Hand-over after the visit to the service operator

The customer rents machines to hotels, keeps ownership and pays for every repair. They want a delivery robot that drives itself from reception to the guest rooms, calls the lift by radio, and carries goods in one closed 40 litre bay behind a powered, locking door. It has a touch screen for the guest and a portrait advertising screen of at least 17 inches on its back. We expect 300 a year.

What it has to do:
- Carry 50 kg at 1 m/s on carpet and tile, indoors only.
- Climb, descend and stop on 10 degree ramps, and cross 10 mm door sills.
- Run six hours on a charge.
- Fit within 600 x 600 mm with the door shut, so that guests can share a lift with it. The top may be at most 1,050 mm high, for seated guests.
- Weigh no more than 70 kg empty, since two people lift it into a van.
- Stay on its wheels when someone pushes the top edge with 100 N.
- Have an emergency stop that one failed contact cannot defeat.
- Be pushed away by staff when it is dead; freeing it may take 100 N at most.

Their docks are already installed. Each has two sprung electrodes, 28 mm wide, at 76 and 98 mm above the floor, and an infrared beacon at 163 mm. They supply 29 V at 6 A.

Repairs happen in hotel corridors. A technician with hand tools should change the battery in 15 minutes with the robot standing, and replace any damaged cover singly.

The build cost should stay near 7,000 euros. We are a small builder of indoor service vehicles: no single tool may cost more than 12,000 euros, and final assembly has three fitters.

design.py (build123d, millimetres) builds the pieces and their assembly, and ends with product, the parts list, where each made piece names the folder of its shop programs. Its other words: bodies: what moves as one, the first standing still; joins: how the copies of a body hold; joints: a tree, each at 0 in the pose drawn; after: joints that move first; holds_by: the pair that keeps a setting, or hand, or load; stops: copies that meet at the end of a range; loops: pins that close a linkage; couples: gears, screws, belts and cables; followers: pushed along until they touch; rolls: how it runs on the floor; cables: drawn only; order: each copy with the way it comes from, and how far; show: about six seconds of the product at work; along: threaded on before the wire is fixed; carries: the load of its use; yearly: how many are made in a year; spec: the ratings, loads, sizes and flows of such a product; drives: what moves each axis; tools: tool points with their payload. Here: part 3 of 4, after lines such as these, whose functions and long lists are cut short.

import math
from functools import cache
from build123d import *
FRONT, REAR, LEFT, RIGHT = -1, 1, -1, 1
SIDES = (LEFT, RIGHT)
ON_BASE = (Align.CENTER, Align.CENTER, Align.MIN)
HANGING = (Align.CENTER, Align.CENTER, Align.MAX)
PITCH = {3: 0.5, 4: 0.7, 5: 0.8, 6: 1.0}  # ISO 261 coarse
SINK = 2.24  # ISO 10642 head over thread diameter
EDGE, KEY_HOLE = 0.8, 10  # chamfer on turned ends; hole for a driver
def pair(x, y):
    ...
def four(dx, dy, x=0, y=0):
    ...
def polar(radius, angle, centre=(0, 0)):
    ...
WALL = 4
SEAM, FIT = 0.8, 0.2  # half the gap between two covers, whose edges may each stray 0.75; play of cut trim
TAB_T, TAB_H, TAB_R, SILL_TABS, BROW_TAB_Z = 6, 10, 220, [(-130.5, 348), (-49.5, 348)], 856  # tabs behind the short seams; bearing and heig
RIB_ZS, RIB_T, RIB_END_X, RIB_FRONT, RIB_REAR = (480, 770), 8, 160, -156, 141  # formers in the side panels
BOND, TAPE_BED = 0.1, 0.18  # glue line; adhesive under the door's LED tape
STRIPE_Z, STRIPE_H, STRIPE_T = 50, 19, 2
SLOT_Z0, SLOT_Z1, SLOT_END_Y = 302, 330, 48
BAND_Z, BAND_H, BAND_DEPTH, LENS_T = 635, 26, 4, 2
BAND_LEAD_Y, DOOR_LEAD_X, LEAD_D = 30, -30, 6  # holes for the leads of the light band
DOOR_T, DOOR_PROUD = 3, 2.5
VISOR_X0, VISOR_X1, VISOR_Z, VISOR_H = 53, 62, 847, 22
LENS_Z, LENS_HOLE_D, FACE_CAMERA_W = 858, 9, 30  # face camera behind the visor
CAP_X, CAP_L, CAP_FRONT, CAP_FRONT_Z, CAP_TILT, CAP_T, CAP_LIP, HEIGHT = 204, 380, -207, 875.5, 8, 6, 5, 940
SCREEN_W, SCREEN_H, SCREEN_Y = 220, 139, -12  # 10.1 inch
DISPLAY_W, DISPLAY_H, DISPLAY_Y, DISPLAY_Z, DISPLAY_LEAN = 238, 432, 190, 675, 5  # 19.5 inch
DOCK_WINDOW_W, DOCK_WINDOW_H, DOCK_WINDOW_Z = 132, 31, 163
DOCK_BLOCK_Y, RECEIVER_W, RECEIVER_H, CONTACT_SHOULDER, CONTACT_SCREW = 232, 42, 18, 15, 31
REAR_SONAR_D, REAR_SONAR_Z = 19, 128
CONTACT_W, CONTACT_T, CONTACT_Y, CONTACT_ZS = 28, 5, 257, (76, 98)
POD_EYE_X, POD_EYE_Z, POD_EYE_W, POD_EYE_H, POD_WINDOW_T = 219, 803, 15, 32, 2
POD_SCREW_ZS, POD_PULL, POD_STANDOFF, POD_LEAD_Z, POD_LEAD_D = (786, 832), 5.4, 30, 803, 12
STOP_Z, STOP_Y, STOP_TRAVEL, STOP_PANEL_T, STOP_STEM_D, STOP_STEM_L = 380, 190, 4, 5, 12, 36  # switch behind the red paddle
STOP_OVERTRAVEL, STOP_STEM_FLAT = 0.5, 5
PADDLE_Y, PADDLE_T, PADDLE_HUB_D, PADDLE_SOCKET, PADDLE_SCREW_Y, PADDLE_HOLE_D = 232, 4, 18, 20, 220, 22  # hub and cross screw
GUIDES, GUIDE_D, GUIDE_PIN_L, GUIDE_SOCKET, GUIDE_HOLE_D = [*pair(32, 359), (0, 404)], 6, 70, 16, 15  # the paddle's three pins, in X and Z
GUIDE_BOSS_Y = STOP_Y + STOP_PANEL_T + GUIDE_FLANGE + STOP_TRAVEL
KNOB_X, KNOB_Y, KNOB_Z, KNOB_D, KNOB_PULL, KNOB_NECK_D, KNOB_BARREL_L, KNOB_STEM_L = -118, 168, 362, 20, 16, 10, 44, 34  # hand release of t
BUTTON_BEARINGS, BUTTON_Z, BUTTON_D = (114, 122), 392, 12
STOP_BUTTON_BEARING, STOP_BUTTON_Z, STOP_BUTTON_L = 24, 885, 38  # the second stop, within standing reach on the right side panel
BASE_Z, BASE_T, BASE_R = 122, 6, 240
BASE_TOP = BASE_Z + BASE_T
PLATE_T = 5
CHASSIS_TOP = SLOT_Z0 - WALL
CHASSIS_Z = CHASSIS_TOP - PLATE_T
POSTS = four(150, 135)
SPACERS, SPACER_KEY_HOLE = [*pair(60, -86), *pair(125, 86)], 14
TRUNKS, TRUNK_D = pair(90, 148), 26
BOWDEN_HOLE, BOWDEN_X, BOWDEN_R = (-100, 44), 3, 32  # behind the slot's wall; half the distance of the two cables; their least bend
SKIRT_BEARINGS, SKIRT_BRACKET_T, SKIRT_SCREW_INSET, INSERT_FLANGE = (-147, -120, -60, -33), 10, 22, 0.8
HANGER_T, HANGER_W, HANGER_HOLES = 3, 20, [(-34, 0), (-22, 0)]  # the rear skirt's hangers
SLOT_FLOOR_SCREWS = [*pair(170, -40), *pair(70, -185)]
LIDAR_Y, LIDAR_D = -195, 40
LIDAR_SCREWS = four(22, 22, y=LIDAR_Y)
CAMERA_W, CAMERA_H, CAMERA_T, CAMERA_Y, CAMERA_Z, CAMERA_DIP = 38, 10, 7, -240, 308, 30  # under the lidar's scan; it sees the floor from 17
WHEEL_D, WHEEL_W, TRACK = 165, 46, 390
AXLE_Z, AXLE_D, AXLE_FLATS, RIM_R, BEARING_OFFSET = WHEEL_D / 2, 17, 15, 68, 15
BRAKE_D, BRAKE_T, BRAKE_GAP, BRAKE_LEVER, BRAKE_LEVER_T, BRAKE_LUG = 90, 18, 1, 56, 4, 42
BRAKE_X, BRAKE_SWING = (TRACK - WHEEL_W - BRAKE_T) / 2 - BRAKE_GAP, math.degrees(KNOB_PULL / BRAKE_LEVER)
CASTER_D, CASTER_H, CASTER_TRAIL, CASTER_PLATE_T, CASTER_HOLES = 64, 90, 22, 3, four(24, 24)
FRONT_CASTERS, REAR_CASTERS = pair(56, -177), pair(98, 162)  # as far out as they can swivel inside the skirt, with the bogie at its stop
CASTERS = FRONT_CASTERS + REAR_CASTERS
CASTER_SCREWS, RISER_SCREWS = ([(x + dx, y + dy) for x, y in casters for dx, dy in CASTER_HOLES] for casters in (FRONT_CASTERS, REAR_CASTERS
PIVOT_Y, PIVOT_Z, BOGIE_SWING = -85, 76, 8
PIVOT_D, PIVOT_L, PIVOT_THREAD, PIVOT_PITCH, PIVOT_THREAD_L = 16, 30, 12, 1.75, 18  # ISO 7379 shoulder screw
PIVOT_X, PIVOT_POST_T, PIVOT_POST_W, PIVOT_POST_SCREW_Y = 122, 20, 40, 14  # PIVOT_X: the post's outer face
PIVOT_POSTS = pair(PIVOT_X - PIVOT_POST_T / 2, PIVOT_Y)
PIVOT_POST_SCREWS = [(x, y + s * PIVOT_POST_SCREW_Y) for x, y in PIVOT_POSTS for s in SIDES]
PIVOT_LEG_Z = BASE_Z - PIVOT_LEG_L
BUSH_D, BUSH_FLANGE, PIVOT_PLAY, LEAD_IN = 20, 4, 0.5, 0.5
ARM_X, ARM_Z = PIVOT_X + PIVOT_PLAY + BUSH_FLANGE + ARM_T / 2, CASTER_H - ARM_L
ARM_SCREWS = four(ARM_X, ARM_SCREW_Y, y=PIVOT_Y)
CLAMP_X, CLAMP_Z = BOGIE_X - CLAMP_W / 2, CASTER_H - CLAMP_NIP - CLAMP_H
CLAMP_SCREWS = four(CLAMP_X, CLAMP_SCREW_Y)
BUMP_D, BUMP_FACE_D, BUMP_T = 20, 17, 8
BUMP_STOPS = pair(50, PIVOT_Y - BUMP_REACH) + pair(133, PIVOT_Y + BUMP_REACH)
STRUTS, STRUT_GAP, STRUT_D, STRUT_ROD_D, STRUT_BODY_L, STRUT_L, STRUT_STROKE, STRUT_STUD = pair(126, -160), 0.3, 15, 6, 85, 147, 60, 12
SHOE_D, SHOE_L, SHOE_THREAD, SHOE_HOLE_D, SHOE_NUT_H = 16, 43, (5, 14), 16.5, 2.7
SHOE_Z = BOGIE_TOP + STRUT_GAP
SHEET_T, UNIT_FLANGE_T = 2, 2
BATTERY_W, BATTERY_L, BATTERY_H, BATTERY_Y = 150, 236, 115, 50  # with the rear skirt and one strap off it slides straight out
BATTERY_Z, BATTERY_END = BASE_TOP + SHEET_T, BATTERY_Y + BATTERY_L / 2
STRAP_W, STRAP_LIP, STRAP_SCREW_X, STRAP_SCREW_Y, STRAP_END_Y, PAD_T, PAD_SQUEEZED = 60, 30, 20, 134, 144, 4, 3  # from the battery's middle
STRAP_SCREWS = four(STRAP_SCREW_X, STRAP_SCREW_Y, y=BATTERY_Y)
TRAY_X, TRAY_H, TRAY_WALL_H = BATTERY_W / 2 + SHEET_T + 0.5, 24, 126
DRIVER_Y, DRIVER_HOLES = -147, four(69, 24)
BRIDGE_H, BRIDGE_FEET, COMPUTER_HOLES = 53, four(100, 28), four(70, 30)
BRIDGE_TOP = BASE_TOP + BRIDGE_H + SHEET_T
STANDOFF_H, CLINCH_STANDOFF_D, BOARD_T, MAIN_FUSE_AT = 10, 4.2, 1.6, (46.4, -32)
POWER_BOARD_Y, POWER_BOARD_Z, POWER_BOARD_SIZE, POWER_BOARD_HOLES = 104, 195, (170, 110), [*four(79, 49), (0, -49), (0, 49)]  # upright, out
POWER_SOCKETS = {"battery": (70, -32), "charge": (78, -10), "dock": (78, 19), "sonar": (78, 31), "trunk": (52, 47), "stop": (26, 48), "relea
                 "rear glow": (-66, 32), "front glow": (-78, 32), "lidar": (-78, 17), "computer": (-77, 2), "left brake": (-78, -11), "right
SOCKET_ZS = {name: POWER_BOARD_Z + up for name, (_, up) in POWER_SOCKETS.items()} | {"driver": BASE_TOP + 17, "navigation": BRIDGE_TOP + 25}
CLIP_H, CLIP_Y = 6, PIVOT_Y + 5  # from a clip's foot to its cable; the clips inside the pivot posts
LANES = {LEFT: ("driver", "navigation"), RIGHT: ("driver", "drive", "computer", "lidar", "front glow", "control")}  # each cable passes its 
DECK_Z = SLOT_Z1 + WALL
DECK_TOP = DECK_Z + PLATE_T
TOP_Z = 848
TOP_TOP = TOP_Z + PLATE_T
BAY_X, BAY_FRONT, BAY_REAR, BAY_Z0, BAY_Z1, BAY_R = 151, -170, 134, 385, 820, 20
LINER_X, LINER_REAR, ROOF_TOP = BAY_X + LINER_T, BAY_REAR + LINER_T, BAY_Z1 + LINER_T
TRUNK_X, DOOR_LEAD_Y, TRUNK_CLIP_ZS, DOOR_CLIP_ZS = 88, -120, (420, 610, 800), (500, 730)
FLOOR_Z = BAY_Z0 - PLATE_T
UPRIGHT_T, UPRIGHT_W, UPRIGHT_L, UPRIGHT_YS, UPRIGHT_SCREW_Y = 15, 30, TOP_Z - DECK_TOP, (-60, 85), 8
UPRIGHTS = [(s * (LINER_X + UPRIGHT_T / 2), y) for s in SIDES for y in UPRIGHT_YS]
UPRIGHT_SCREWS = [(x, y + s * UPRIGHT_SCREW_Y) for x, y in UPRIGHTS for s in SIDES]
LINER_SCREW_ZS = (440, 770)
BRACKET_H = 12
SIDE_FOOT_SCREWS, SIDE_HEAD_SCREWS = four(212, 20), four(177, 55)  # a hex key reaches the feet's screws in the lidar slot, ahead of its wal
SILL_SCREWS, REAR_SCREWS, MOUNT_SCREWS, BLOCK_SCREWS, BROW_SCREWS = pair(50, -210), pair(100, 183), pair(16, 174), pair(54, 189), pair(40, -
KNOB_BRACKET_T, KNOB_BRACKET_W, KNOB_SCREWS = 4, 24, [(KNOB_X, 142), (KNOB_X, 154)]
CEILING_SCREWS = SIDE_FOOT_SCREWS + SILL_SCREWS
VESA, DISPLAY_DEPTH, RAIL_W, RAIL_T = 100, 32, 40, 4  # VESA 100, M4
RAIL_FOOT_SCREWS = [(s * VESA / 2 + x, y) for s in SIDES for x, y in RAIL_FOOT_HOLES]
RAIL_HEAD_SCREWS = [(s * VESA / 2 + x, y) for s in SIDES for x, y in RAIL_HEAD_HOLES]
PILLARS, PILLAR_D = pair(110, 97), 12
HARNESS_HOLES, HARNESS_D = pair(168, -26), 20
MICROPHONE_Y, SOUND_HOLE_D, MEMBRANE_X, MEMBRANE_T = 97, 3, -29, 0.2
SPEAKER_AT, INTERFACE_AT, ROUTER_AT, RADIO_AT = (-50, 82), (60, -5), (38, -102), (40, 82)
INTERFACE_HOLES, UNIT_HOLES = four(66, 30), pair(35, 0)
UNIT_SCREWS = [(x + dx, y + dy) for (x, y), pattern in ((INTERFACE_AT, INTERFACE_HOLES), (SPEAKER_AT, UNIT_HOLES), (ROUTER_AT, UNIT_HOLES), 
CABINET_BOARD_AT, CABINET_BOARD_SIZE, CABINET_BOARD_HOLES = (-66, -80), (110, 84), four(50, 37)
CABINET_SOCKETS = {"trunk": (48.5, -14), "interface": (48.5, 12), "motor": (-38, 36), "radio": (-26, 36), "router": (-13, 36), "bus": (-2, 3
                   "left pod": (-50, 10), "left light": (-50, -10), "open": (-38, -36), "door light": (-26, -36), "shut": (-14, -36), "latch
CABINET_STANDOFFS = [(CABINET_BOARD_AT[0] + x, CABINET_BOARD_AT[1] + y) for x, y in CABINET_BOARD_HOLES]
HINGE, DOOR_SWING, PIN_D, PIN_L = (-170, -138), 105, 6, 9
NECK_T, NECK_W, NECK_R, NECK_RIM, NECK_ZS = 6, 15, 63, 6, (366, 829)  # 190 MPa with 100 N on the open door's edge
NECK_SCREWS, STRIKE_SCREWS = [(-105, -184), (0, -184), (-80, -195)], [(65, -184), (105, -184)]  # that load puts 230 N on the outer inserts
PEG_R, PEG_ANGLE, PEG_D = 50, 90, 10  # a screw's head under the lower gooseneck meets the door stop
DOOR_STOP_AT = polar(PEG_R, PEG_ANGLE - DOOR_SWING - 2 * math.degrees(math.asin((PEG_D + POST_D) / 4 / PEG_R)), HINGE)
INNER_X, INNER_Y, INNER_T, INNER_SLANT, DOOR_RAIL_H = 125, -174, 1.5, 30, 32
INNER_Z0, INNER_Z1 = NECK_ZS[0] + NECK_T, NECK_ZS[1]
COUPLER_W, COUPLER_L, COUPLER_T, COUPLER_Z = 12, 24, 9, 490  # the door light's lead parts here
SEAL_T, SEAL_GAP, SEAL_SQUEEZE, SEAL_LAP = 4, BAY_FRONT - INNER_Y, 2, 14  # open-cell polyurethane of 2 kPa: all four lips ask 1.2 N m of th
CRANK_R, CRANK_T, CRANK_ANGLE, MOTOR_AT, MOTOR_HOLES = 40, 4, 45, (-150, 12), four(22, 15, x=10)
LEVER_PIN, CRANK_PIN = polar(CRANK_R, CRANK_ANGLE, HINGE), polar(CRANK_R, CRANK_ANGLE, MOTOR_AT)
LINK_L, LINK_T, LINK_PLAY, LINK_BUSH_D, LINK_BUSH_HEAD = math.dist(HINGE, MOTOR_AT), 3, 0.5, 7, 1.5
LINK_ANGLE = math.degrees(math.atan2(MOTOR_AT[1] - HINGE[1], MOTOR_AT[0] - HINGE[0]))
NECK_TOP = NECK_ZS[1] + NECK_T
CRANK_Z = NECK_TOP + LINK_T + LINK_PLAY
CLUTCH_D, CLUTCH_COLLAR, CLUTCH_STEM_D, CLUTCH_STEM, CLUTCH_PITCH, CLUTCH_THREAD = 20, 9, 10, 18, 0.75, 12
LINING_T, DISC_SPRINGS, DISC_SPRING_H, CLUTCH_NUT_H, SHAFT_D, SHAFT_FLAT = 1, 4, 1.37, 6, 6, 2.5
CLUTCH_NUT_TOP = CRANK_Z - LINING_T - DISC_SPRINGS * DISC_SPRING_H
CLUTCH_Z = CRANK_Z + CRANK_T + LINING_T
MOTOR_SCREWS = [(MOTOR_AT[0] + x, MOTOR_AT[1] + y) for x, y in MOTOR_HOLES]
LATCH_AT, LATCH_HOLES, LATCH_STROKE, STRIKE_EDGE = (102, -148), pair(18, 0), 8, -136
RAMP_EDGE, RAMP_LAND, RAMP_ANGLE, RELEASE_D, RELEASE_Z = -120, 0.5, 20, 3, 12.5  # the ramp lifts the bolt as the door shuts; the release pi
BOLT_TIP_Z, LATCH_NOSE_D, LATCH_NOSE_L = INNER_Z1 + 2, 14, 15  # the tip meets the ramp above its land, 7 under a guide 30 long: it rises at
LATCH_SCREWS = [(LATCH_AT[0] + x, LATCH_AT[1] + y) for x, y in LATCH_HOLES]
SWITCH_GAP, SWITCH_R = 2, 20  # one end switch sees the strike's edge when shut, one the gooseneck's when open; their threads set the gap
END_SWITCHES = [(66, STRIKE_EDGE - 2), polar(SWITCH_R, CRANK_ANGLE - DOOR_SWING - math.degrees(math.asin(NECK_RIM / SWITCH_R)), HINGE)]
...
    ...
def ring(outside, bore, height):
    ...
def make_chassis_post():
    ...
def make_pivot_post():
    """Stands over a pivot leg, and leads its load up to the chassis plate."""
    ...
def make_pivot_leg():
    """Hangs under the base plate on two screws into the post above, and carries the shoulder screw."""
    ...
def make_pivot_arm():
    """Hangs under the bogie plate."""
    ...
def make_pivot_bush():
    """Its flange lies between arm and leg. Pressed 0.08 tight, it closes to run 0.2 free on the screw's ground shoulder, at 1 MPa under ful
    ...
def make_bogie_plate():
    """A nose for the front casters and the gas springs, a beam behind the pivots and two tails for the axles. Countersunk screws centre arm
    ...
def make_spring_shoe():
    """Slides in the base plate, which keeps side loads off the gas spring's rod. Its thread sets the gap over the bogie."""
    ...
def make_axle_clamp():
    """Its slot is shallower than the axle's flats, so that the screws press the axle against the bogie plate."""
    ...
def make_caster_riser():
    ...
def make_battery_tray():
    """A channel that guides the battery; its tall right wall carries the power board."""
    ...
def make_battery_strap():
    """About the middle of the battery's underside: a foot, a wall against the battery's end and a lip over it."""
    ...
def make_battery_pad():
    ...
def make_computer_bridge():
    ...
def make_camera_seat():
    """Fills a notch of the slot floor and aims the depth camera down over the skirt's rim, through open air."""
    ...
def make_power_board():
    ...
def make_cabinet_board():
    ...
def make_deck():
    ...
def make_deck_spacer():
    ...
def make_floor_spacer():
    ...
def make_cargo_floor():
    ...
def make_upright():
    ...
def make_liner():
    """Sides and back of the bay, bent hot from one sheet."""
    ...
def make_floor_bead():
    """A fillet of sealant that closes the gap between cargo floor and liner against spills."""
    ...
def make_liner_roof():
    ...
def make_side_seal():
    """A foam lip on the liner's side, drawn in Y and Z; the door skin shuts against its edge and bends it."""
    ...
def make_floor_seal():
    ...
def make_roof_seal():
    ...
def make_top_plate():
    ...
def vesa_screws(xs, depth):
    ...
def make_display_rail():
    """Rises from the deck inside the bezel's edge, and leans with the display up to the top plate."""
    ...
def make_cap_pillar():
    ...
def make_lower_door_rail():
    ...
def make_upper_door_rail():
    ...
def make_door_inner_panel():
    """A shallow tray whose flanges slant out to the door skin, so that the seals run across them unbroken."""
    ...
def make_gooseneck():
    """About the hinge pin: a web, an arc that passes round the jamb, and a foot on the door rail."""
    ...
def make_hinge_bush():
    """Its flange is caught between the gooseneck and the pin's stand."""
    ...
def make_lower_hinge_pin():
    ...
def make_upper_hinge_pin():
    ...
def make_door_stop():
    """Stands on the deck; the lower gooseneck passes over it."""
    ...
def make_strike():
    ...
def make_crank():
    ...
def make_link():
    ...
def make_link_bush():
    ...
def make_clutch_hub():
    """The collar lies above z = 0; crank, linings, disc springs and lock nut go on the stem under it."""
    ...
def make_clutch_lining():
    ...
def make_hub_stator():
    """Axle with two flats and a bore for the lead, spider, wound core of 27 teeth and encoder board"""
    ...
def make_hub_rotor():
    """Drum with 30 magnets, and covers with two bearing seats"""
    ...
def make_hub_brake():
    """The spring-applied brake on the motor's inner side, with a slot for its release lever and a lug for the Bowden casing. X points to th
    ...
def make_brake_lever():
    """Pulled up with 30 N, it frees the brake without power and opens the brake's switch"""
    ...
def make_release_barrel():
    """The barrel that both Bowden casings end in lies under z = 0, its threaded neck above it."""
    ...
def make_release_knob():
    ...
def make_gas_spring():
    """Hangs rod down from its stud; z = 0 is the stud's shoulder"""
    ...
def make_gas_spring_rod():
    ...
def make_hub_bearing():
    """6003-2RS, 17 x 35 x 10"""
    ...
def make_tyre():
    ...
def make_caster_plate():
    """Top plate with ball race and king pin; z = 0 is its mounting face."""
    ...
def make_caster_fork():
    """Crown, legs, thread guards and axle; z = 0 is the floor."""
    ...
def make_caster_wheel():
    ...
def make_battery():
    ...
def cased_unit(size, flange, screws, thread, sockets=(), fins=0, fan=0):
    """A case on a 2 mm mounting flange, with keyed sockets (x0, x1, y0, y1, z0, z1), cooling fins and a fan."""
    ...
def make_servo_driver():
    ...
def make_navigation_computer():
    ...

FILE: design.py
def make_interface_computer():
    sockets = [(x - 7, x + 7, 40, 45, 6, 14) for x in (-44, -4, 16, 36)] + [(x - 7, x + 7, -45, -40, 6, 14) for x in (-46, -26, 26, 50)] + [(-66, -60, -7, 7, 6, 14)]
    return cased_unit((120, 80, 24), 142, INTERFACE_HOLES, 3, sockets, fins=10, fan=40)


def make_router():
    return cased_unit((58, 44, 18), 80, UNIT_HOLES, 3, [(29, 32, 4, 18, 5, 15), (29, 32, -14, -6, 6, 14), (-24, -4, -18, 18, 18, 20), (4, 24, -18, 18, 18, 20)])  # network and supply sockets, two patch antennas


def make_lift_radio():
    return cased_unit((58, 30, 14), 80, UNIT_HOLES, 3, [(-10, 2, -18, -15, 5, 12), (14, 22, -4, 4, 14, 55)])  # socket and stub antenna


def make_speaker():
    with BuildPart() as speaker:
        add(cased_unit((56, 50, 40), 80, UNIT_HOLES, 3, [(14, 24, -28, -25, 6, 14)]))
        with Locations((0, 0, 40)):
            Cone(8, 22, 7, align=HANGING, mode=Mode.SUBTRACT)
    return speaker.part


def make_microphone_ring():
    with BuildPart() as board:
        Cylinder(25, 4, align=HANGING)
        Hole(12)
        with PolarLocations(20, 6):
            Hole(1, 2)
    return board.part


def make_sound_membrane():
    """Closes the cap's holes for speaker and microphones against spills."""
    with BuildPart() as membrane:
        with BuildSketch():
            RectangleRounded(110, 52, 6)
        extrude(amount=-MEMBRANE_T)
    return membrane.part


def make_lidar():
    """z = 0 is its mounting face; only the head stands in the slot."""
    top = SLOT_Z1 - CHASSIS_Z - 2
    with BuildPart() as lidar:
        with BuildSketch():
            RectangleRounded(56, 56, 6)
        extrude(amount=-36)
        Cylinder(LIDAR_D / 2, top, align=ON_BASE)
        fillet(rims(lidar, top), 2)
        add(block(28, 34, -6, 6, -26, -16))
        holes(shifted(LIDAR_SCREWS, -LIDAR_Y), 4, 8)
    return lidar.part


def make_depth_camera():
    """z = 0 is its face, with lens and sender in wells of their own."""
    with BuildPart() as camera:
        with BuildSketch():
            RectangleRounded(CAMERA_W, CAMERA_H, 2)
        extrude(amount=-CAMERA_T)
        holes(pair(7, 0), 6, 0.5)
    return camera.part


def make_face_camera():
    with BuildPart() as camera:
        Box(FACE_CAMERA_W, 12, 12, align=HANGING)
        Cylinder(4, 4, align=ON_BASE)
    return camera.part


def make_pod_sonar():
    """Sender and receiver in one rubber-sleeved case."""
    with BuildPart() as sonar:
        with BuildSketch():
            RectangleRounded(POD_EYE_W, POD_EYE_H, 3)
        extrude(amount=-14)
        holes([(0, -8), (0, 8)], 10, 1)
    return sonar.part


def make_rear_sonar():
    with BuildPart() as sonar:
        Cylinder(REAR_SONAR_D / 2, 24, align=HANGING)
        chamfer(rims(sonar, 0), 1)
        Hole(5.5, 1)
    return sonar.part


def make_dock_receiver():
    with BuildPart() as receiver:
        with BuildSketch():
            RectangleRounded(RECEIVER_W, RECEIVER_H, 2)
        extrude(amount=11)
        with Locations(*above([(-13, 0), (0, 0), (13, 0)], 11)):
            Cylinder(2.5, 2, align=ON_BASE)
    return receiver.part


def make_touch_screen():
    """z = 0 is the glass; its frame is taped under the cap."""
    with BuildPart() as screen:
        with BuildSketch():
            RectangleRounded(SCREEN_W, SCREEN_H, 4)
        extrude(amount=-CAP_T - 2)
        with Locations((0, 0, -CAP_T - BOND)):
            Box(SCREEN_W + 18, SCREEN_H + 16, 7, align=HANGING)
        add(block(40, 64, 40, 54, -CAP_T - 13, -CAP_T - 6))
    return screen.part


def make_rear_display():
    """z = 0 is the bezel's face."""
    with BuildPart() as display:
        with Locations((0, 0, -1.5)):
            Box(DISPLAY_W, DISPLAY_H, WALL, align=HANGING)
        with Locations((0, 0, -WALL - BOND)):
            Box(DISPLAY_W + 24, DISPLAY_H + 24, 13, align=HANGING)
            Box(150, 170, DISPLAY_DEPTH - WALL - BOND, align=HANGING)
        add(block(-12, 12, 85, 95, -28, -17))
        holes(above(four(VESA / 2, VESA / 2), -DISPLAY_DEPTH), 4, 9)
    return display.part


def make_door_motor():
    """Worm gearbox and motor can; z = 0 is its mounting face, the origin its output."""
    with BuildPart() as motor:
        with BuildSketch():
            with Locations((11, 0)):
                RectangleRounded(58, 40, 4)
        extrude(amount=34)
        with BuildSketch(Plane.YZ.offset(40)):
            with Locations((0, 18)):
                Circle(15.5)
        extrude(amount=57)
        Hole(SHAFT_D / 2 + 0.03, 20)
        holes(MOTOR_HOLES, 3, 7)
    return motor.part


def make_door_motor_shaft():
    with BuildPart() as shaft:
        Cylinder(SHAFT_D / 2 - 0.01, 38)
        add(block(SHAFT_FLAT, 5, -5, 5, -20, -1), mode=Mode.SUBTRACT)
    return shaft.part


def make_latch():
    with BuildPart() as latch:
        add(cased_unit((24, 24, 26), 44, LATCH_HOLES, 3, [(-4, 4, 12, 15, 8, 16)]))
        Cylinder(LATCH_NOSE_D / 2, LATCH_NOSE_L, align=HANGING)
        chamfer(rims(latch, -LATCH_NOSE_L), EDGE)
        holes(below([(0, 0)], -LATCH_NOSE_L), 8.1, LATCH_NOSE_L + 15)
        with Locations((0, 0, 10)):
            Cylinder(5.55, 5 + LATCH_STROKE, align=ON_BASE, mode=Mode.SUBTRACT)
        with BuildSketch(Plane.XZ):
            SlotCenterPoint((0, RELEASE_Z + LATCH_STROKE / 2), (0, RELEASE_Z), RELEASE_D + 0.4)
        extrude(amount=12, mode=Mode.SUBTRACT)
    return latch.part


def make_latch_bolt():
    drop = TOP_TOP - BOLT_TIP_Z
    with BuildPart() as bolt:
        with Locations((0, 0, 15)):
            Cylinder(4, 15 + drop, align=HANGING)
            Cylinder(5.5, 5, align=HANGING)
        fillet(rims(bolt, -drop), EDGE)
        with BuildSketch(Plane.XZ):  # release pin, under the cap
            with Locations((0, RELEASE_Z)):
                Circle(RELEASE_D / 2)
        extrude(amount=22)
    return bolt.part


def make_end_switch():
    with BuildPart() as switch:
        with BuildSketch():
            RegularPolygon(6, 6, major_radius=False)
        extrude(amount=4)
        with Locations((0, 0, 10)):
            Cylinder(4, 10 + TOP_TOP - NECK_TOP - SWITCH_GAP, align=HANGING)
    return switch.part

def make_stop_switch():
    """Contact block under z = 0, threaded neck above it, with a key for the panel's notch and a keyway for the plunger."""
    with BuildPart() as switch:
        Box(30, 30, 28, align=HANGING)
        Cylinder(11, 9, align=ON_BASE)
        add(block(-1.5, 1.5, -12.7, 0, 0, 3))
        Hole(STOP_STEM_D / 2 + 0.05, 10 + STOP_TRAVEL + STOP_OVERTRAVEL)
        add(block(-1.55, 1.55, -8.05, 0, -10 - STOP_TRAVEL - STOP_OVERTRAVEL, 6), mode=Mode.SUBTRACT)
    return switch.part


def make_stop_plunger():
    with BuildPart() as plunger:
        with Locations((0, 0, -10)):
            Cylinder(STOP_STEM_D / 2, 10 + STOP_STEM_L, align=ON_BASE)
        chamfer(rims(plunger, STOP_STEM_L), LEAD_IN)
        add(block(-1.5, 1.5, -8, 0, -10, 6))
        holes([Pos(0, 0, PADDLE_SCREW_Y - STOP_Y) * Rot(0, 90, 0)], 3)
        holes([Pos(STOP_STEM_D / 2, 0, PADDLE_SCREW_Y - STOP_Y) * Rot(0, 90, 0)], 6, STOP_STEM_D / 2 - STOP_STEM_FLAT)
    return plunger.part


def make_button():
    with BuildPart() as button:
        Cylinder(BUTTON_D / 2 + 1.5, 1.5, align=ON_BASE)
        Cylinder(4.5, 2.5, align=ON_BASE)
        Cylinder(BUTTON_D / 2, 16, align=HANGING)
    return button.part


def make_stop_button():
    """A mushroom head on a barrel that goes in from outside; z = 0 is the panel's face."""
    with BuildPart() as mushroom:
        Cylinder(14.5, 10, align=ON_BASE)
        with Locations((0, 0, 10)):
            Cylinder(20, 12, align=ON_BASE)
        fillet(rims(mushroom, 22), 4)
        Cylinder(11, STOP_BUTTON_L, align=HANGING)
    return mushroom.part


def make_light_coupler():
    """z = 0 is its adhesive back; a lead plugs into each end."""
    with BuildPart() as coupler:
        Box(COUPLER_W, COUPLER_L, COUPLER_T, align=ON_BASE)
    return coupler.part


def make_grommet(hole, plate):
    with BuildPart() as grommet:
        Cylinder(hole / 2, plate, align=ON_BASE)
        with Locations((0, 0, -1), (0, 0, plate + 1)):
            Cylinder(hole / 2 + 1, 2)
        Hole(hole / 2 - 2.5)
    return grommet.part


def make_cable_clip():
    """Its foot lies on z = 0, and the cable runs along Y through its strap."""
    with BuildPart() as clip:
        Box(14, 14, 1.5, align=ON_BASE)
        with BuildSketch(Plane.XZ):
            with Locations((0, CLIP_H)):
                Circle(5)
                Circle(3.7, mode=Mode.SUBTRACT)
        extrude(amount=3, both=True)
    return clip.part


# ---------------------------------------------------------------- Fasteners

@cache
def make_screw(standard, d, length):
    """ISO 4762 cap, ISO 7380 button or ISO 10642 countersunk head."""
    r, cap = d / 2, {3: 5.5, 4: 7, 5: 8.5, 6: 10}[d] / 2
    head = {"ISO4762": [(r, 0), (cap, 0), (cap, 0.9 * d), (cap - 0.1 * d, d)],
            "ISO7380": [(r, 0), (0.95 * d, 0), (0.95 * d, 0.1 * d), (0.75 * d, 0.35 * d), (0.45 * d, 0.55 * d)],
            "ISO10642": [(r, r - SINK * r), (SINK * r, 0)]}[standard]
    top = head[-1][1]
    key = ({3: 2.5, 4: 3, 5: 4, 6: 5} if standard == "ISO4762" else {3: 2, 4: 2.5, 5: 3, 6: 4})[d]
    with BuildPart() as screw:
        with BuildSketch(Plane.XZ):
            add(outline((0, -length), (0.8 * r, -length), (r, 0.2 * r - length), *head, (0, top)))
        revolve(axis=Axis.Z)
        with BuildSketch(Plane.XY.offset(top)):
            RegularPolygon(key / 2, 6, major_radius=False)
        extrude(amount=-0.4 * d, mode=Mode.SUBTRACT)
    return screw.part


def make_pivot_screw():
    """ISO 7379; z = 0 is the face of its shoulder."""
    with BuildPart() as screw:
        Cylinder(PIVOT_THREAD / 2, PIVOT_THREAD_L, align=HANGING)
        Cylinder(PIVOT_D / 2, PIVOT_L, align=ON_BASE)
        with Locations((0, 0, PIVOT_L)):
            Cylinder(12, 11, align=ON_BASE)
        chamfer(rims(screw, -PIVOT_THREAD_L, PIVOT_L + 11), 1)
        with BuildSketch(Plane.XY.offset(PIVOT_L + 11)):
            RegularPolygon(4, 6, major_radius=False)
        extrude(amount=-6, mode=Mode.SUBTRACT)
    return screw.part


def make_bump_stop():
    with BuildPart() as stop:
        Cone(BUMP_FACE_D / 2, BUMP_D / 2, BUMP_T, align=HANGING)
        Cylinder(2.5, BASE_T - 0.5, align=ON_BASE)
    return stop.part


def make_nut(d, flats, height):
    with BuildPart() as nut:
        with BuildSketch():
            RegularPolygon(flats / 2, 6, major_radius=False)
        extrude(amount=height)
        Hole(d / 2)
    return nut.part


def make_clinch_nut():
    with BuildPart() as nut:
        Cylinder(3.95, 2, align=ON_BASE)
        Cylinder(2.7, 0.9, align=HANGING)
        Hole(2)
    return nut.part


def make_insert():
    with BuildPart() as insert:
        Cylinder(2.5, 6, align=HANGING)
        Hole(2)
    return insert.part


def make_flanged_insert():
    """The base plate bears on its flange, so that the screw's preload stays in metal."""
    with BuildPart() as insert:
        Cylinder(2.5, 6, align=HANGING)
        Cylinder(4, INSERT_FLANGE, align=ON_BASE)
        Hole(2)
    return insert.part


def make_guide_pin():
    """ISO 2338."""
    with BuildPart() as pin:
        Cylinder(GUIDE_D / 2, GUIDE_PIN_L, align=ON_BASE)
        chamfer(rims(pin, 0, GUIDE_PIN_L), LEAD_IN)
    return pin.part


def make_set_screw():
    with BuildPart() as screw:
        Cylinder(2, 6, align=HANGING)
        chamfer(rims(screw, -6), 0.5)
        with BuildSketch():
            RegularPolygon(1, 6, major_radius=False)
        extrude(amount=-2, mode=Mode.SUBTRACT)
    return screw.part


def make_standoff(d, flats, length):
    with BuildPart() as standoff:
        with BuildSketch():
            RegularPolygon(flats / 2, 6, major_radius=False)
        extrude(amount=length)
        Cylinder(d / 2, 1.5 * d, align=HANGING)
        holes([(0, 0, length)], d, 2 * d)
    return standoff.part


def make_disc_spring():
    """DIN 2093 A 20, tightened to 850 N; it is 1.55 high when free. Four in series take a turn of the nut, and keep 1.2 N m through 0.29 of wear."""
    with BuildPart() as spring:
        with BuildSketch(Plane.XZ):
            add(outline((5.1, 0), (5.6, 0), (CLUTCH_D / 2, DISC_SPRING_H - 1.1), (CLUTCH_D / 2, DISC_SPRING_H), (CLUTCH_D / 2 - 0.5, DISC_SPRING_H), (5.1, 1.1)))
        revolve(axis=Axis.Z)
    return spring.part


# Screws that go into metal are bought with a locking patch, which their standard's name leaves out
SCREWS = {
    "Caster screw": ("ISO4762", 5, 10), "Riser screw": ("ISO4762", 5, 40), "Post foot screw": ("ISO4762", 6, 16), "Post head screw": ("ISO10642", 6, 16),
    "Axle screw": ("ISO10642", 6, 35), "Arm screw": ("ISO10642", 6, 40), "Cabinet screw": ("ISO4762", 6, 16), "Floor screw": ("ISO10642", 6, 60),
    "Strap screw": ("ISO7380", 5, 10), "Equipment screw": ("ISO7380", 4, 6), "Board screw": ("ISO7380", 3, 6),
    "Sensor screw": ("ISO10642", 4, 10), "Pivot post screw": ("ISO4762", 6, 80), "Slot floor screw": ("ISO10642", 4, 10),
    "Skirt screw": ("ISO7380", 4, 12), "Upright foot screw": ("ISO10642", 5, 16), "Upright head screw": ("ISO7380", 5, 16),
    "Stand screw": ("ISO10642", 6, 16), "Paddle screw": ("ISO4762", 3, 10), "Liner screw": ("ISO7380", 4, 10),
    "Door panel screw": ("ISO7380", 4, 8), "Hinge screw": ("ISO7380", 4, 12), "Link screw": ("ISO7380", 4, 10),
    "Motor screw": ("ISO7380", 3, 10), "Unit screw": ("ISO7380", 3, 8), "Display screw": ("ISO7380", 4, 10),
    "Rail head screw": ("ISO7380", 4, 10), "Pod screw": ("ISO7380", 4, 10), "Ceiling screw": ("ISO10642", 4, 16),
    "Panel screw": ("ISO7380", 4, 16), "Mount screw": ("ISO7380", 4, 10), "Hatch screw": ("ISO7380", 4, 10),
    "Pillar screw": ("ISO7380", 6, 16), "Cap screw": ("ISO10642", 6, 16), "Terminal screw": ("ISO7380", 4, 6),
    "Rail foot screw": ("ISO7380", 4, 10), "Peg screw": ("ISO4762", 6, 6), "Hanger screw": ("ISO7380", 4, 8), "Rear skirt screw": ("ISO7380", 4, 10),
}


def screws(name, places):
    return [place * make_screw(*SCREWS[name]) for place in places]


def copies(piece, places):
    return [place * piece for place in places]


def both_sides(z, thickness):
    """Places for a flat piece of the right side: turned over on the left."""
    return [Pos(0, 0, z + thickness) * Rot(0, 180, 0), Pos(0, 0, z)]


if __name__ == "__main__":
    turns = [Rot(0, 0, 180), Rot(0, 0, 0)]  # left, right
    hubs = [turn * Pos(TRACK / 2, 0, AXLE_Z) * Rot(0, 90, 0) for turn in turns]
    brakes = [Pos(s * BRAKE_X, 0, AXLE_Z) * Plane.YZ.location for s in SIDES]
    pivots = [Pos(s * PIVOT_X, PIVOT_Y, PIVOT_Z) * Rot(0, s * 90, 0) for s in SIDES]
    straps = [Pos(0, BATTERY_Y, BATTERY_Z) * turn for turn in turns]
    to_rear, to_front = Rot(-90, 0, 0), Rot(90, 0, 0)
    stop, release = Pos(0, STOP_Y, STOP_Z) * to_rear, Pos(KNOB_X, KNOB_Y, KNOB_Z) * to_rear
    eyes = [(side, end) for side in SIDES for end in (FRONT, REAR)]
    pod_bosses = [place * Rot(180, 0, 0) for side in SIDES for place in pod_screws(side, -POD_STANDOFF)]
    skirt_feet = [Pos(0, 0, BASE_TOP) * place for place in skirt_brackets()]
    insert, clip = make_insert(), make_cable_clip()
    post_clips = [Pos(s * (PIVOT_X - PIVOT_POST_T), CLIP_Y, SOCKET_ZS[lane]) * Rot(0, -s * 90, 0) for s in SIDES for lane in LANES[s]]
    trunk_clips = [Pos(s * TRUNK_X, LINER_REAR, z) * to_rear for s in SIDES for z in TRUNK_CLIP_ZS]
    door_clips = [Pos(-LINER_X, DOOR_LEAD_Y, z) * Rot(0, 0, 90) * to_rear for z in DOOR_CLIP_ZS]

    assembly = Compound(children=[
        Pos(0, 0, BASE_Z) * make_base_plate(),  # Base plate-1
        *copies(make_caster_plate(), above(CASTERS, CASTER_H)),  # Caster plate
        *copies(make_caster_fork(), above(CASTERS, 0)),  # Caster fork
        *copies(make_caster_wheel(), [Pos(x, y + CASTER_TRAIL, CASTER_D / 2) * Rot(0, 90, 0) for x, y in CASTERS]),  # Caster wheel
        *screws("Caster screw", below(CASTER_SCREWS, CASTER_H - CASTER_PLATE_T)),  # Caster screw
        *copies(make_caster_riser(), above(REAR_CASTERS, CASTER_H)),  # Caster riser
        *screws("Riser screw", below(RISER_SCREWS, CASTER_H - CASTER_PLATE_T)),  # Riser screw
        *copies(make_chassis_post(), above(POSTS, BASE_TOP)),  # Chassis post
        *screws("Post foot screw", below(POSTS, BASE_Z)),  # Post foot screw
        *copies(make_pivot_post(), above(PIVOT_POSTS, BASE_TOP)),  # Pivot post
        *copies(make_pivot_leg(), above(PIVOT_POSTS, PIVOT_LEG_Z)),  # Pivot leg
        *screws("Pivot post screw", below(PIVOT_POST_SCREWS, PIVOT_LEG_Z)),  # Pivot post screw
        *copies(clip, post_clips),  # Post clip
        *copies(make_pivot_screw(), pivots),  # Pivot screw
        *copies(make_bump_stop(), above(BUMP_STOPS, BASE_Z)),  # Bump stop
        *copies(make_gas_spring(), above(STRUTS, CHASSIS_Z)),  # Gas spring
        *copies(make_gas_spring_rod(), above(STRUTS, CHASSIS_Z)),  # Gas spring rod
        *copies(make_spring_shoe(), above(STRUTS, SHOE_Z)),  # Spring shoe
        *copies(make_nut(5, 8, SHOE_NUT_H), above(STRUTS, SHOE_Z + SHOE_L)),  # Shoe nut

        Pos(0, 0, CASTER_H) * make_bogie_plate(),  # Bogie plate-1
        *copies(make_pivot_arm(), [place * turn for place, turn in zip(above(pair(ARM_X, PIVOT_Y), ARM_Z), turns)]),  # Pivot arm
        *copies(make_pivot_bush(), [pivot * Pos(0, 0, PIVOT_PLAY + BUSH_FLANGE) for pivot in pivots]),  # Pivot bush
        *screws("Arm screw", below(ARM_SCREWS, ARM_Z)),  # Arm screw
        *copies(make_hub_stator(), hubs),  # Hub stator
        *copies(make_hub_rotor(), hubs),  # Hub rotor
        *copies(make_hub_brake(), brakes),  # Hub brake
        *copies(make_brake_lever(), brakes),  # Brake lever
        *copies(make_hub_bearing(), [hub * Pos(0, 0, s * BEARING_OFFSET) for hub in hubs for s in SIDES]),  # Hub bearing
        *copies(make_tyre(), hubs),  # Tyre
        *copies(make_axle_clamp(), above(pair(CLAMP_X, 0), CLAMP_Z)),  # Axle clamp
        *screws("Axle screw", below(CLAMP_SCREWS, CLAMP_Z)),  # Axle screw

        Pos(0, 0, BASE_TOP) * make_battery_tray(),  # Battery tray-1
        Pos(0, BATTERY_Y, BATTERY_Z) * make_battery(),  # Battery-1
        *copies(make_battery_strap(), straps),  # Battery strap
        *copies(make_battery_pad(), [strap * Pos(0, (BATTERY_L - STRAP_LIP) / 2, BATTERY_H + PAD_SQUEEZED - PAD_T) for strap in straps]),  # Battery pad
        *screws("Strap screw", above(STRAP_SCREWS, BATTERY_Z + SHEET_T)),  # Strap screw
        Pos(0, DRIVER_Y, BASE_TOP) * make_servo_driver(),  # Servo driver-1
        Pos(0, DRIVER_Y, BASE_TOP) * make_computer_bridge(),  # Computer bridge-1
        *copies(make_clinch_nut(), below(shifted(COMPUTER_HOLES, DRIVER_Y), BRIDGE_TOP - SHEET_T)),  # Clinch nut
        Pos(0, DRIVER_Y, BRIDGE_TOP) * make_navigation_computer(),  # Navigation computer-1
        *screws("Equipment screw", above(shifted(DRIVER_HOLES + BRIDGE_FEET, DRIVER_Y), BASE_TOP + SHEET_T)),  # Equipment screw
        *screws("Equipment screw", above(shifted(COMPUTER_HOLES, DRIVER_Y), BRIDGE_TOP + UNIT_FLANGE_T)),  # Equipment screw
        *copies(ring(CLINCH_STANDOFF_D, 3, SHEET_T + STANDOFF_H), on_power_board(POWER_BOARD_HOLES, TRAY_X - SHEET_T)),  # Clinch standoff
        on_power_board([(0, 0)], TRAY_X + STANDOFF_H)[0] * make_power_board(),  # Power board-1
        *screws("Board screw", on_power_board(POWER_BOARD_HOLES, TRAY_X + STANDOFF_H + BOARD_T) + above(CABINET_STANDOFFS, TOP_TOP + STANDOFF_H + BOARD_T)),  # Board screw

        Pos(0, 0, CHASSIS_Z) * make_chassis_plate(),  # Chassis plate-1
        *screws("Post head screw", above(POSTS + PIVOT_POST_SCREWS, CHASSIS_TOP)),  # Post head screw
        *copies(make_grommet(TRUNK_D, PLATE_T), [place for z in (CHASSIS_Z, DECK_Z) for place in above([*TRUNKS, BOWDEN_HOLE], z)]),  # Grommet
        Pos(0, LIDAR_Y, CHASSIS_Z) * make_lidar(),  # Lidar-1
        make_camera_seat(),  # Camera seat-1
        CAMERA_FACE.location * make_depth_camera(),  # Depth camera-1
        *screws("Sensor screw", above(LIDAR_SCREWS, CHASSIS_TOP)),  # Sensor screw
        Pos(0, 0, CHASSIS_TOP) * make_slot_floor(),  # Slot floor-1
        Pos(0, 0, SLOT_Z0) * make_slot_wall(),  # Slot wall-1
        *screws("Slot floor screw", above(SLOT_FLOOR_SCREWS, SLOT_Z0)),  # Slot floor screw

        make_front_skirt(),  # Front skirt-1
        make_rear_skirt(),  # Rear skirt-1
        Pos(0, 0, STRIPE_Z) * make_rubbing_strip(),  # Rubbing strip-1
        Pos(0, 0, STRIPE_Z) * turns[0] * make_rear_strip(),  # Rear strip-1
        *copies(make_underglow(), reversed(turns)),  # Underglow LED tape
        *copies(make_skirt_bracket(), [place * Pos(0, 0, INSERT_FLANGE) for place in skirt_feet]),  # Skirt bracket
        *copies(make_flanged_insert(), [place * Pos(0, 0, INSERT_FLANGE) * Rot(180, 0, 0) for place in skirt_feet]),  # Skirt insert
        *screws("Skirt screw", [place * Pos(0, 0, -BASE_T) * Rot(180, 0, 0) for place in skirt_feet]),  # Skirt screw
        *copies(make_skirt_lap(), turns),  # Skirt lap
        *copies(make_skirt_hanger(), skirt_hangers()),  # Skirt hanger
        *screws("Hanger screw", below(hanger_screws(), BASE_Z - HANGER_T)),  # Hanger screw
        *screws("Rear skirt screw", service_screws(0)),  # Rear skirt screw
        Pos(0, 0, 0.1) * on_skin(90, DOCK_WINDOW_Z) * make_dock_window(),  # Dock window-1
        make_dock_block(),  # Dock block-1
        *copies(make_charging_contact(), [Pos(0, CONTACT_Y, z - CONTACT_T / 2) for z in CONTACT_ZS]),  # Charging contact
        *screws("Terminal screw", below([(0, CONTACT_Y - CONTACT_SCREW)], CONTACT_ZS[0] - CONTACT_T / 2) + above([(0, CONTACT_Y - CONTACT_SCREW)], CONTACT_ZS[1] + CONTACT_T / 2)),  # Terminal screw
        Pos(skin_point(90, REAR_SONAR_Z, -1.5)) * to_rear * make_rear_sonar(),  # Rear sonar-1
        Pos(0, DOCK_BLOCK_Y, DOCK_WINDOW_Z) * to_rear * make_dock_receiver(),  # Dock receiver-1

        Pos(0, 0, DECK_Z) * make_deck(),  # Deck-1
        *copies(make_deck_spacer(), above(SPACERS, CHASSIS_TOP)),  # Deck spacer
        *screws("Cabinet screw", below(SPACERS, CHASSIS_Z)),  # Cabinet screw
        *copies(make_floor_spacer(), above(SPACERS, DECK_TOP)),  # Floor spacer
        Pos(0, 0, FLOOR_Z) * make_cargo_floor(),  # Cargo floor-1
        *screws("Floor screw", above(SPACERS, BAY_Z0)),  # Floor screw
        *copies(make_upright(), above(UPRIGHTS, DECK_TOP)),  # Upright
        *screws("Upright foot screw", below(UPRIGHT_SCREWS, DECK_Z)),  # Upright foot screw
        *screws("Upright head screw", above(UPRIGHT_SCREWS, TOP_TOP)),  # Upright head screw
        Pos(0, 0, FLOOR_Z) * make_liner(),  # Liner-1
        Pos(0, 0, BAY_Z0) * make_floor_bead(),  # Floor bead-1
        Pos(0, 0, BAY_Z1) * make_liner_roof(),  # Liner roof-1
        *copies(make_side_seal(), [Plane.YZ.offset(x).location for x in (-LINER_X - SEAL_T, LINER_X)]),  # Side seal
        Pos(0, 0, FLOOR_Z - SEAL_T) * make_floor_seal(),  # Floor seal-1
        Pos(0, 0, ROOF_TOP) * make_roof_seal(),  # Roof seal-1
        *copies(clip, trunk_clips + door_clips),  # Liner clip
        *screws("Liner screw", [Pos(s * BAY_X, y, z) * Rot(0, -s * 90, 0) for s in SIDES for y in UPRIGHT_YS for z in LINER_SCREW_ZS]),  # Liner screw
        Pos(0, 0, TOP_Z) * make_top_plate(),  # Top plate-1
        *copies(make_grommet(HARNESS_D, PLATE_T), above(HARNESS_HOLES, TOP_Z)),  # Top grommet

        make_door_skin(),  # Door skin-1
        make_door_light(),  # Door LED tape-1
        make_door_lens(),  # Door lens-1
        on_skin(-90, BAND_Z, -DOOR_PROUD - BOND) * make_badge(),  # Badge-1
        make_lower_door_rail(),  # Lower door rail-1
        make_upper_door_rail(),  # Upper door rail-1
        *copies(insert, inner_screws(INNER_Y - INNER_T) + below(NECK_SCREWS, INNER_Z0) + above(NECK_SCREWS + STRIKE_SCREWS, INNER_Z1)),  # Door insert
        make_door_inner_panel(),  # Door inner panel-1
        Pos(DOOR_LEAD_X, INNER_Y - INNER_T, COUPLER_Z) * to_front * make_light_coupler(),  # Light coupler-1
        *screws("Door panel screw", inner_screws(INNER_Y)),  # Door panel screw
        *copies(make_gooseneck(), [Pos(*HINGE, z) for z in NECK_ZS]),  # Gooseneck
        *copies(make_hinge_bush(), above([HINGE], NECK_ZS[0]) + below([HINGE], NECK_TOP)),  # Hinge bush
        Pos(0, 0, INNER_Z1) * make_strike(),  # Strike-1
        *screws("Hinge screw", below(NECK_SCREWS, NECK_ZS[0]) + above(NECK_SCREWS + STRIKE_SCREWS, NECK_TOP)),  # Hinge screw
        *screws("Peg screw", below([polar(PEG_R, PEG_ANGLE, HINGE)], NECK_ZS[0])),  # Peg screw
        Pos(*DOOR_STOP_AT, DECK_TOP) * make_door_stop(),  # Door stop-1
        Pos(*HINGE, DECK_Z) * make_lower_hinge_pin(),  # Lower hinge pin-1
        Pos(*HINGE, TOP_TOP) * Rot(180, 0, 0) * make_upper_hinge_pin(),  # Upper hinge pin-1
        *screws("Stand screw", below([DOOR_STOP_AT], DECK_Z)),  # Stand screw

        Pos(*MOTOR_AT, TOP_TOP) * make_door_motor(),  # Door motor-1
        Pos(*MOTOR_AT, TOP_TOP) * make_door_motor_shaft(),  # Door motor shaft-1
        *screws("Motor screw", below(MOTOR_SCREWS, TOP_Z)),  # Motor screw
        Pos(*MOTOR_AT, CLUTCH_Z) * make_clutch_hub(),  # Clutch hub-1
        Pos(*MOTOR_AT, CLUTCH_Z + CLUTCH_COLLAR / 2) * Pos(SHAFT_FLAT + 6, 0, 0) * Rot(0, 90, 0) * make_set_screw(),  # Set screw-1
        *copies(make_clutch_lining(), [Pos(*MOTOR_AT, z - LINING_T) for z in (CLUTCH_Z, CRANK_Z)]),  # Clutch lining
        Pos(*MOTOR_AT, CRANK_Z) * Rot(0, 0, CRANK_ANGLE) * make_crank(),  # Crank-1
        *copies(make_disc_spring(), [Pos(*MOTOR_AT, CRANK_Z - LINING_T - (k + 1 - k % 2) * DISC_SPRING_H) * Rot(180 * k, 0, 0) for k in range(DISC_SPRINGS)]),  # Disc spring
        Pos(*MOTOR_AT, CLUTCH_NUT_TOP - CLUTCH_NUT_H) * make_nut(CLUTCH_STEM_D, CLUTCH_D + 1, CLUTCH_NUT_H),  # Clutch nut-1
        Pos(*LEVER_PIN, NECK_TOP + LINK_PLAY / 2) * Rot(0, 0, LINK_ANGLE) * make_link(),  # Link-1
        *copies(make_link_bush(), below([LEVER_PIN], CRANK_Z) + above([CRANK_PIN], NECK_TOP)),  # Link bush
        *screws("Link screw", above([LEVER_PIN], CRANK_Z + LINK_BUSH_HEAD) + below([CRANK_PIN], NECK_TOP - LINK_BUSH_HEAD)),  # Link screw
        Pos(*LATCH_AT, TOP_TOP) * make_latch(),  # Latch solenoid-1
        Pos(*LATCH_AT, TOP_TOP) * make_latch_bolt(),  # Latch bolt-1
        *copies(make_end_switch(), above(END_SWITCHES, TOP_TOP)),  # End switch

        *copies(make_standoff(3, 5.5, STANDOFF_H), above(CABINET_STANDOFFS, TOP_TOP)),  # Standoff
        Pos(*CABINET_BOARD_AT, TOP_TOP + STANDOFF_H) * make_cabinet_board(),  # Cabinet board-1
        Pos(*INTERFACE_AT, TOP_TOP) * make_interface_computer(),  # Interface computer-1
        Pos(*SPEAKER_AT, TOP_TOP) * make_speaker(),  # Speaker-1
        Pos(*ROUTER_AT, TOP_TOP) * make_router(),  # Router-1
        Pos(*RADIO_AT, TOP_TOP) * make_lift_radio(),  # Lift radio-1
        *screws("Unit screw", above(UNIT_SCREWS + LATCH_SCREWS, TOP_TOP + UNIT_FLANGE_T)),  # Unit screw
        DISPLAY_FACE.location * make_rear_display(),  # Rear display-1
        make_bezel(),  # Bezel-1
        *copies(make_display_rail(), above(pair(VESA / 2, 0), 0)),  # Display rail
        *screws("Display screw", vesa_screws((VESA / 2, -VESA / 2), DISPLAY_DEPTH + RAIL_T)),  # Display screw
        *screws("Rail foot screw", below(RAIL_FOOT_SCREWS, DECK_Z)),  # Rail foot screw
        *screws("Rail head screw", above(RAIL_HEAD_SCREWS, TOP_TOP + RAIL_T)),  # Rail head screw

        make_left_panel(),  # Left panel-1
        make_right_panel(),  # Right panel-1
        stop_button(0) * make_stop_button(),  # Stop button-1
        stop_button(WALL + 4.3) * make_nut(22, 27, 4),  # Stop button nut-1
        *copies(make_side_foot(), turns),  # Side foot
        *copies(make_side_head(), turns),  # Side head
        *copies(make_lower_rib(), both_sides(RIB_ZS[0], RIB_T)),  # Lower rib
        *copies(make_upper_rib(), both_sides(RIB_ZS[1], RIB_T)),  # Upper rib
        make_left_lap(),  # Left lap-1
        make_right_lap(),  # Right lap-1

        *copies(make_seam_tab(), [on_skin(bearing, z, WALL + BOND) * to_front for bearing, z in SILL_TABS]),  # Seam tab
        *copies(make_brow_tab(), both_sides(BROW_TAB_Z, TAB_H)),  # Brow tab
        make_side_light(LEFT),  # Left LED tape-1
        make_side_light(RIGHT),  # Right LED tape-1
        make_left_lens(),  # Left lens-1
        make_right_lens(),  # Right lens-1
        make_left_pod(),  # Left pod-1
        make_right_pod(),  # Right pod-1
        *copies(make_pod_window(), [pod_eye(side, end, POD_WINDOW_T / 2).location for side, end in eyes]),  # Pod window
        *copies(make_pod_sonar(), [Pos(pod_eye(side, end, 0).origin) * Rot(-end * 90, 0, 0) for side, end in eyes]),  # Pod sonar
        *copies(insert, pod_bosses),  # Pod insert
        *copies(make_standoff(4, 7, POD_STANDOFF), pod_bosses),  # Pod standoff
        *screws("Pod screw", [place * Rot(180, 0, 0) for side in SIDES for place in pod_screws(side, WALL)]),  # Pod screw
        make_sill(),  # Sill-1
        make_sill_foot(),  # Sill foot-1
        *copies(insert, below(CEILING_SCREWS, DECK_TOP)),  # Foot insert
        Pos(0, 0, SLOT_Z1) * make_slot_ceiling(),  # Slot ceiling-1
        *screws("Ceiling screw", below(CEILING_SCREWS, SLOT_Z1)),  # Ceiling screw
        make_brow(),  # Brow-1
        make_brow_carrier(),  # Brow carrier-1
        Pos(skin_point(-90, VISOR_Z, -BOND)) * to_front * make_visor(),  # Visor-1
        Pos(skin_point(-90, LENS_Z, WALL + 0.5)) * to_front * make_face_camera(),  # Face camera-1
        make_rear_panel(),  # Rear panel-1
        make_rear_foot(),  # Rear foot-1
        make_rear_lap(),  # Rear lap-1
        *screws("Panel screw", above(SIDE_HEAD_SCREWS + BROW_SCREWS, TOP_TOP + BRACKET_H) + below(REAR_SCREWS, DECK_Z - BRACKET_H)),  # Panel screw

        make_switch_mount(),  # Switch mount-1
        make_hatch_block(),  # Hatch block-1
        *copies(insert, below(BLOCK_SCREWS, DECK_TOP) + hatch_screws(WALL + FIT)),  # Mount insert
        *screws("Mount screw", below(MOUNT_SCREWS + BLOCK_SCREWS + KNOB_SCREWS, DECK_Z)),  # Mount screw
        stop * make_stop_switch(),  # Stop switch-1
        stop * make_stop_plunger(),  # Stop plunger-1
        stop * Pos(0, 0, STOP_PANEL_T) * make_nut(22, 27, 4),  # Stop switch nut-1
        make_stop_paddle(),  # Stop paddle-1
        *copies(make_guide_bush(), [place * Rot(180, 0, 0) for place in guides(STOP_Y + STOP_PANEL_T)]),  # Guide bush
        *copies(make_guide_pin(), guides(GUIDE_BOSS_Y + GUIDE_SOCKET - GUIDE_PIN_L)),  # Guide pin
        *screws("Paddle screw", [PADDLE_SCREW]),  # Paddle screw
        make_release_bracket(),  # Release bracket-1
        release * make_release_barrel(),  # Release barrel-1
        release * make_release_knob(),  # Release knob-1
        release * Pos(0, 0, KNOB_BRACKET_T) * make_nut(KNOB_NECK_D, 14, 4),  # Release nut-1
        make_hatch(),  # Hatch-1
        *screws("Hatch screw", hatch_screws(0)),  # Hatch screw
        *copies(make_button(), buttons(0)),  # Button
        *copies(make_nut(BUTTON_D, 14, 2.5), buttons(WALL + 2.7)),  # Button nut

        *copies(make_cap_pillar(), above(PILLARS, TOP_TOP)),  # Cap pillar
        *screws("Pillar screw", below(PILLARS, TOP_Z)),  # Pillar screw
        make_cap(),  # Cap-1
        make_cap_hook(),  # Cap hook-1
        SCREEN_FACE.location * make_touch_screen(),  # Touch screen-1
        Pos(MEMBRANE_X, MICROPHONE_Y, HEIGHT - CAP_T) * make_sound_membrane(),  # Sound membrane-1
        Pos(0, MICROPHONE_Y, HEIGHT - CAP_T - MEMBRANE_T) * make_microphone_ring(),  # Microphone ring-1
        *screws("Cap screw", above(PILLARS, HEIGHT)),  # Cap screw
    ])


# ---------------------------------------------------------------- The product

UP, DOWN, AHEAD, BEHIND = [0, 0, 1], [0, 0, -1], [0, -1, 0], [0, 1, 0]
HANDS = (("left", 1, LEFT), ("right", 2, RIGHT))
PAINTED_HEADS = {"Rear skirt screw": {"finish": "#1450c0 paint"}}
PANEL_CARRIERS = ("Side foot", "Side head", "Lower rib", "Upper rib", "Seam tab", "Brow tab")
WHITE, BLACK, ZINC, ALLOY = "#f3f0ee paint", "black plastic", "zinc steel", "aluminium"
# The brakes are sized between the 7.7 N m that hold 50 kg on 10 degrees and the 10.3 that would pitch the laden body
HUB_MOTOR = "servo hub motor 6.5 inch 24 V 200 W 8 N m, with 1024-line encoder, spring-applied 9 N m brake with cable release lever and its NC contact, sealed bearings and tyre"
GAS_SPRING = f"gas spring {STRUT_ROD_D}/{STRUT_D}, stroke {STRUT_STROKE}, 100 N, M5 studs"
RELEASE = f"locking pull control, M10x1 neck, stroke {KNOB_PULL}, with two Bowden cables"
CASTER = "swivel castor 64 mm polyurethane 40 kg, 90 high, plate 48 x 48"
DOOR_MOTOR = "worm gear motor 24 V 6 W 290:1, 8 rpm, 2 N m, self-locking"
LATCH = "solenoid bolt 24 V 8 W, stroke 8, locks by its 2 N spring, with guide nose and release pin"
STOP_SWITCH = "emergency stop switch 22 mm, push-pull latching, keyed, 2 NC, 24 V 3 A"


def made(material, finish, *names):
    return {name: {"folder": name.lower().replace(" ", "_"), "material": material, "finish": finish} for name in names}


def bought(name, finish, grams, **more):
    return {"bought": name, "finish": finish, "grams": grams, **more}


def threads(points, d, z0, z1, pitch=None, male=False):
    return [{"male": male, "d": d, "pitch": pitch or PITCH[d], "from": [x, y, z0], "to": [x, y, z1]} for x, y in points]


def some(name, *numbers):
    return [f"{name}-{number}" for number in numbers]


def run(name, last, first=1):
    return some(name, *range(first, last + 1))


def put(names, way=None, travel=40):
    names = [names] if isinstance(names, str) else names
    return {"put": names, "from": list(way), "travel": travel} if way else {"put": names}


def group(name, steps, way, travel):
    return [{"group": name, "steps": steps}, put(f"@{name}", way, travel)]


def joined(host, how, *names):
    return [[name, host, how] for name in names]


def outward(place):
    return Plane(place).z_dir


def lead(d, *points, finish="black rubber", bend=4):
    """A cable by its corners, (x, y, z) on the frame or (body, x, y, z). Each is rounded to bend diameters where there is room."""
    bodies, corners = [p[0] if len(p) == 4 else "frame" for p in points], [Vector(p[-3:]) for p in points]
    legs = [b - a for a, b in zip(corners, corners[1:])]
    wanted = [0, *(bend * d * math.tan(math.radians(a.get_angle(b)) / 2) for a, b in zip(legs, legs[1:])), 0]
    stations = []
    for k, leg in enumerate(legs):
        way, share = leg.normalized(), min(1, (leg.length - 0.5) / (wanted[k] + wanted[k + 1] + 0.01))
        for j, setback in ((k, wanted[k]), (k + 1, -wanted[k + 1])):
            stations.append([bodies[j], [round(v, 2) for v in corners[j] + way * setback * share], [round(v, 3) for v in way]])
    return {"d": d, "finish": finish, "through": stations}


def bowden_way(side):
    """From the release knob down through deck and chassis plate, to above a brake's lever."""
    return [(KNOB_X + side * BOWDEN_X, 118, KNOB_Z), *((BOWDEN_HOLE[0] + side * BOWDEN_X, BOWDEN_HOLE[1], z) for z in (KNOB_Z, BOWDEN_Z)), (side * BRAKE_X, -BRAKE_LEVER, BOWDEN_Z)]


def to_power(socket, x, aside=0):
    """The last two corners of a cable that turns in from x to a socket of the power board."""
    return [(reach, POWER_BOARD_Y + POWER_SOCKETS[socket][0], SOCKET_ZS[socket] + aside) for reach in (x, TRAY_X + STANDOFF_H + BOARD_T)]


def past_post(socket, x):
    """From ahead of the right pivot post, through its clip, to a socket of the power board."""
    z = SOCKET_ZS[socket]
    return [(LANE_X, -95, z), (LANE_X, -38, z), (x, 0, z), *to_power(socket, x)]


def service_loop(socket, x, z, aside=0):
    """From the rear skirt forward and back to the power board: 200 of slack, so that the skirt stands off while it is plugged in."""
    return [(60, 210, z), (x - 20, 205, z), (x, 175, z), (x, 70, z), (x, 70, SOCKET_ZS[socket] + aside), *to_power(socket, x, aside)]


def to_cabinet(socket, height=None):
    x, y = CABINET_SOCKETS[socket]
    return [(CABINET_BOARD_AT[0] + x, CABINET_BOARD_AT[1] + y, z) for z in (height or LOOM_Z, TOP_TOP + STANDOFF_H + BOARD_T)]


def side_panel_steps(hand, k, side):
    name, front, rear = hand.capitalize(), 2 * k - 1, 2 * k
    inward = [-outward(place) for place in pod_screws(side, 0)]
    pod_steps = [
        put(f"{name} pod-1"),
        *(put(f"Pod {piece}-{front + i}", way, 60) for piece in ("insert", "standoff") for i, way in enumerate(inward)),
        put(f"Pod sonar-{front}", AHEAD), put(f"Pod sonar-{rear}", BEHIND),
        put(f"Pod window-{front}", AHEAD), put(f"Pod window-{rear}", BEHIND),
    ]
    return group(f"{hand} side", [
        put(f"{name} panel-1"),
        put([f"{name} lap-1", *(f"{piece}-{k}" for piece in PANEL_CARRIERS)], [-side, 0, 0], 100),
        put(some("Foot insert", k, k + 2), DOWN, 100),
        put(f"{name} LED tape-1", [side, 0, 0], 90),
        put(f"{name} lens-1", [side, 0, 0], 90),
        *group(f"{hand} pod", pod_steps, [side, 0, 0], 60),
        *(put(f"Pod screw-{front + i}", way, 60) for i, way in enumerate(inward)),
        *((put("Stop button-1", outward(stop_button(0)), 60), put("Stop button nut-1", -outward(stop_button(0)), 60)) if side == RIGHT else ()),
    ], [side, 0, 0], 150)


def caster_steps(*numbers):
    return [put([f"Caster plate-{k}", f"Caster fork-{k}", f"Caster wheel-{k}"], DOWN) for k in numbers]


def strap_steps(k, way, travel):
    return group(f"strap {k}", [put(f"Battery strap-{k}"), put(f"Battery pad-{k}", DOWN, 130)], way, travel)


BOGIE_STEPS = [
    put("Bogie plate-1"),
    *(step for hand, k, s in HANDS for step in group(f"{hand} arm", [put(f"Pivot arm-{k}"), put(f"Pivot bush-{k}", [-s, 0, 0])], DOWN, 40)),
    put(run("Arm screw", 4), DOWN, 60),
    *caster_steps(1, 2),
    put(run("Caster screw", 8), DOWN, 100),
]
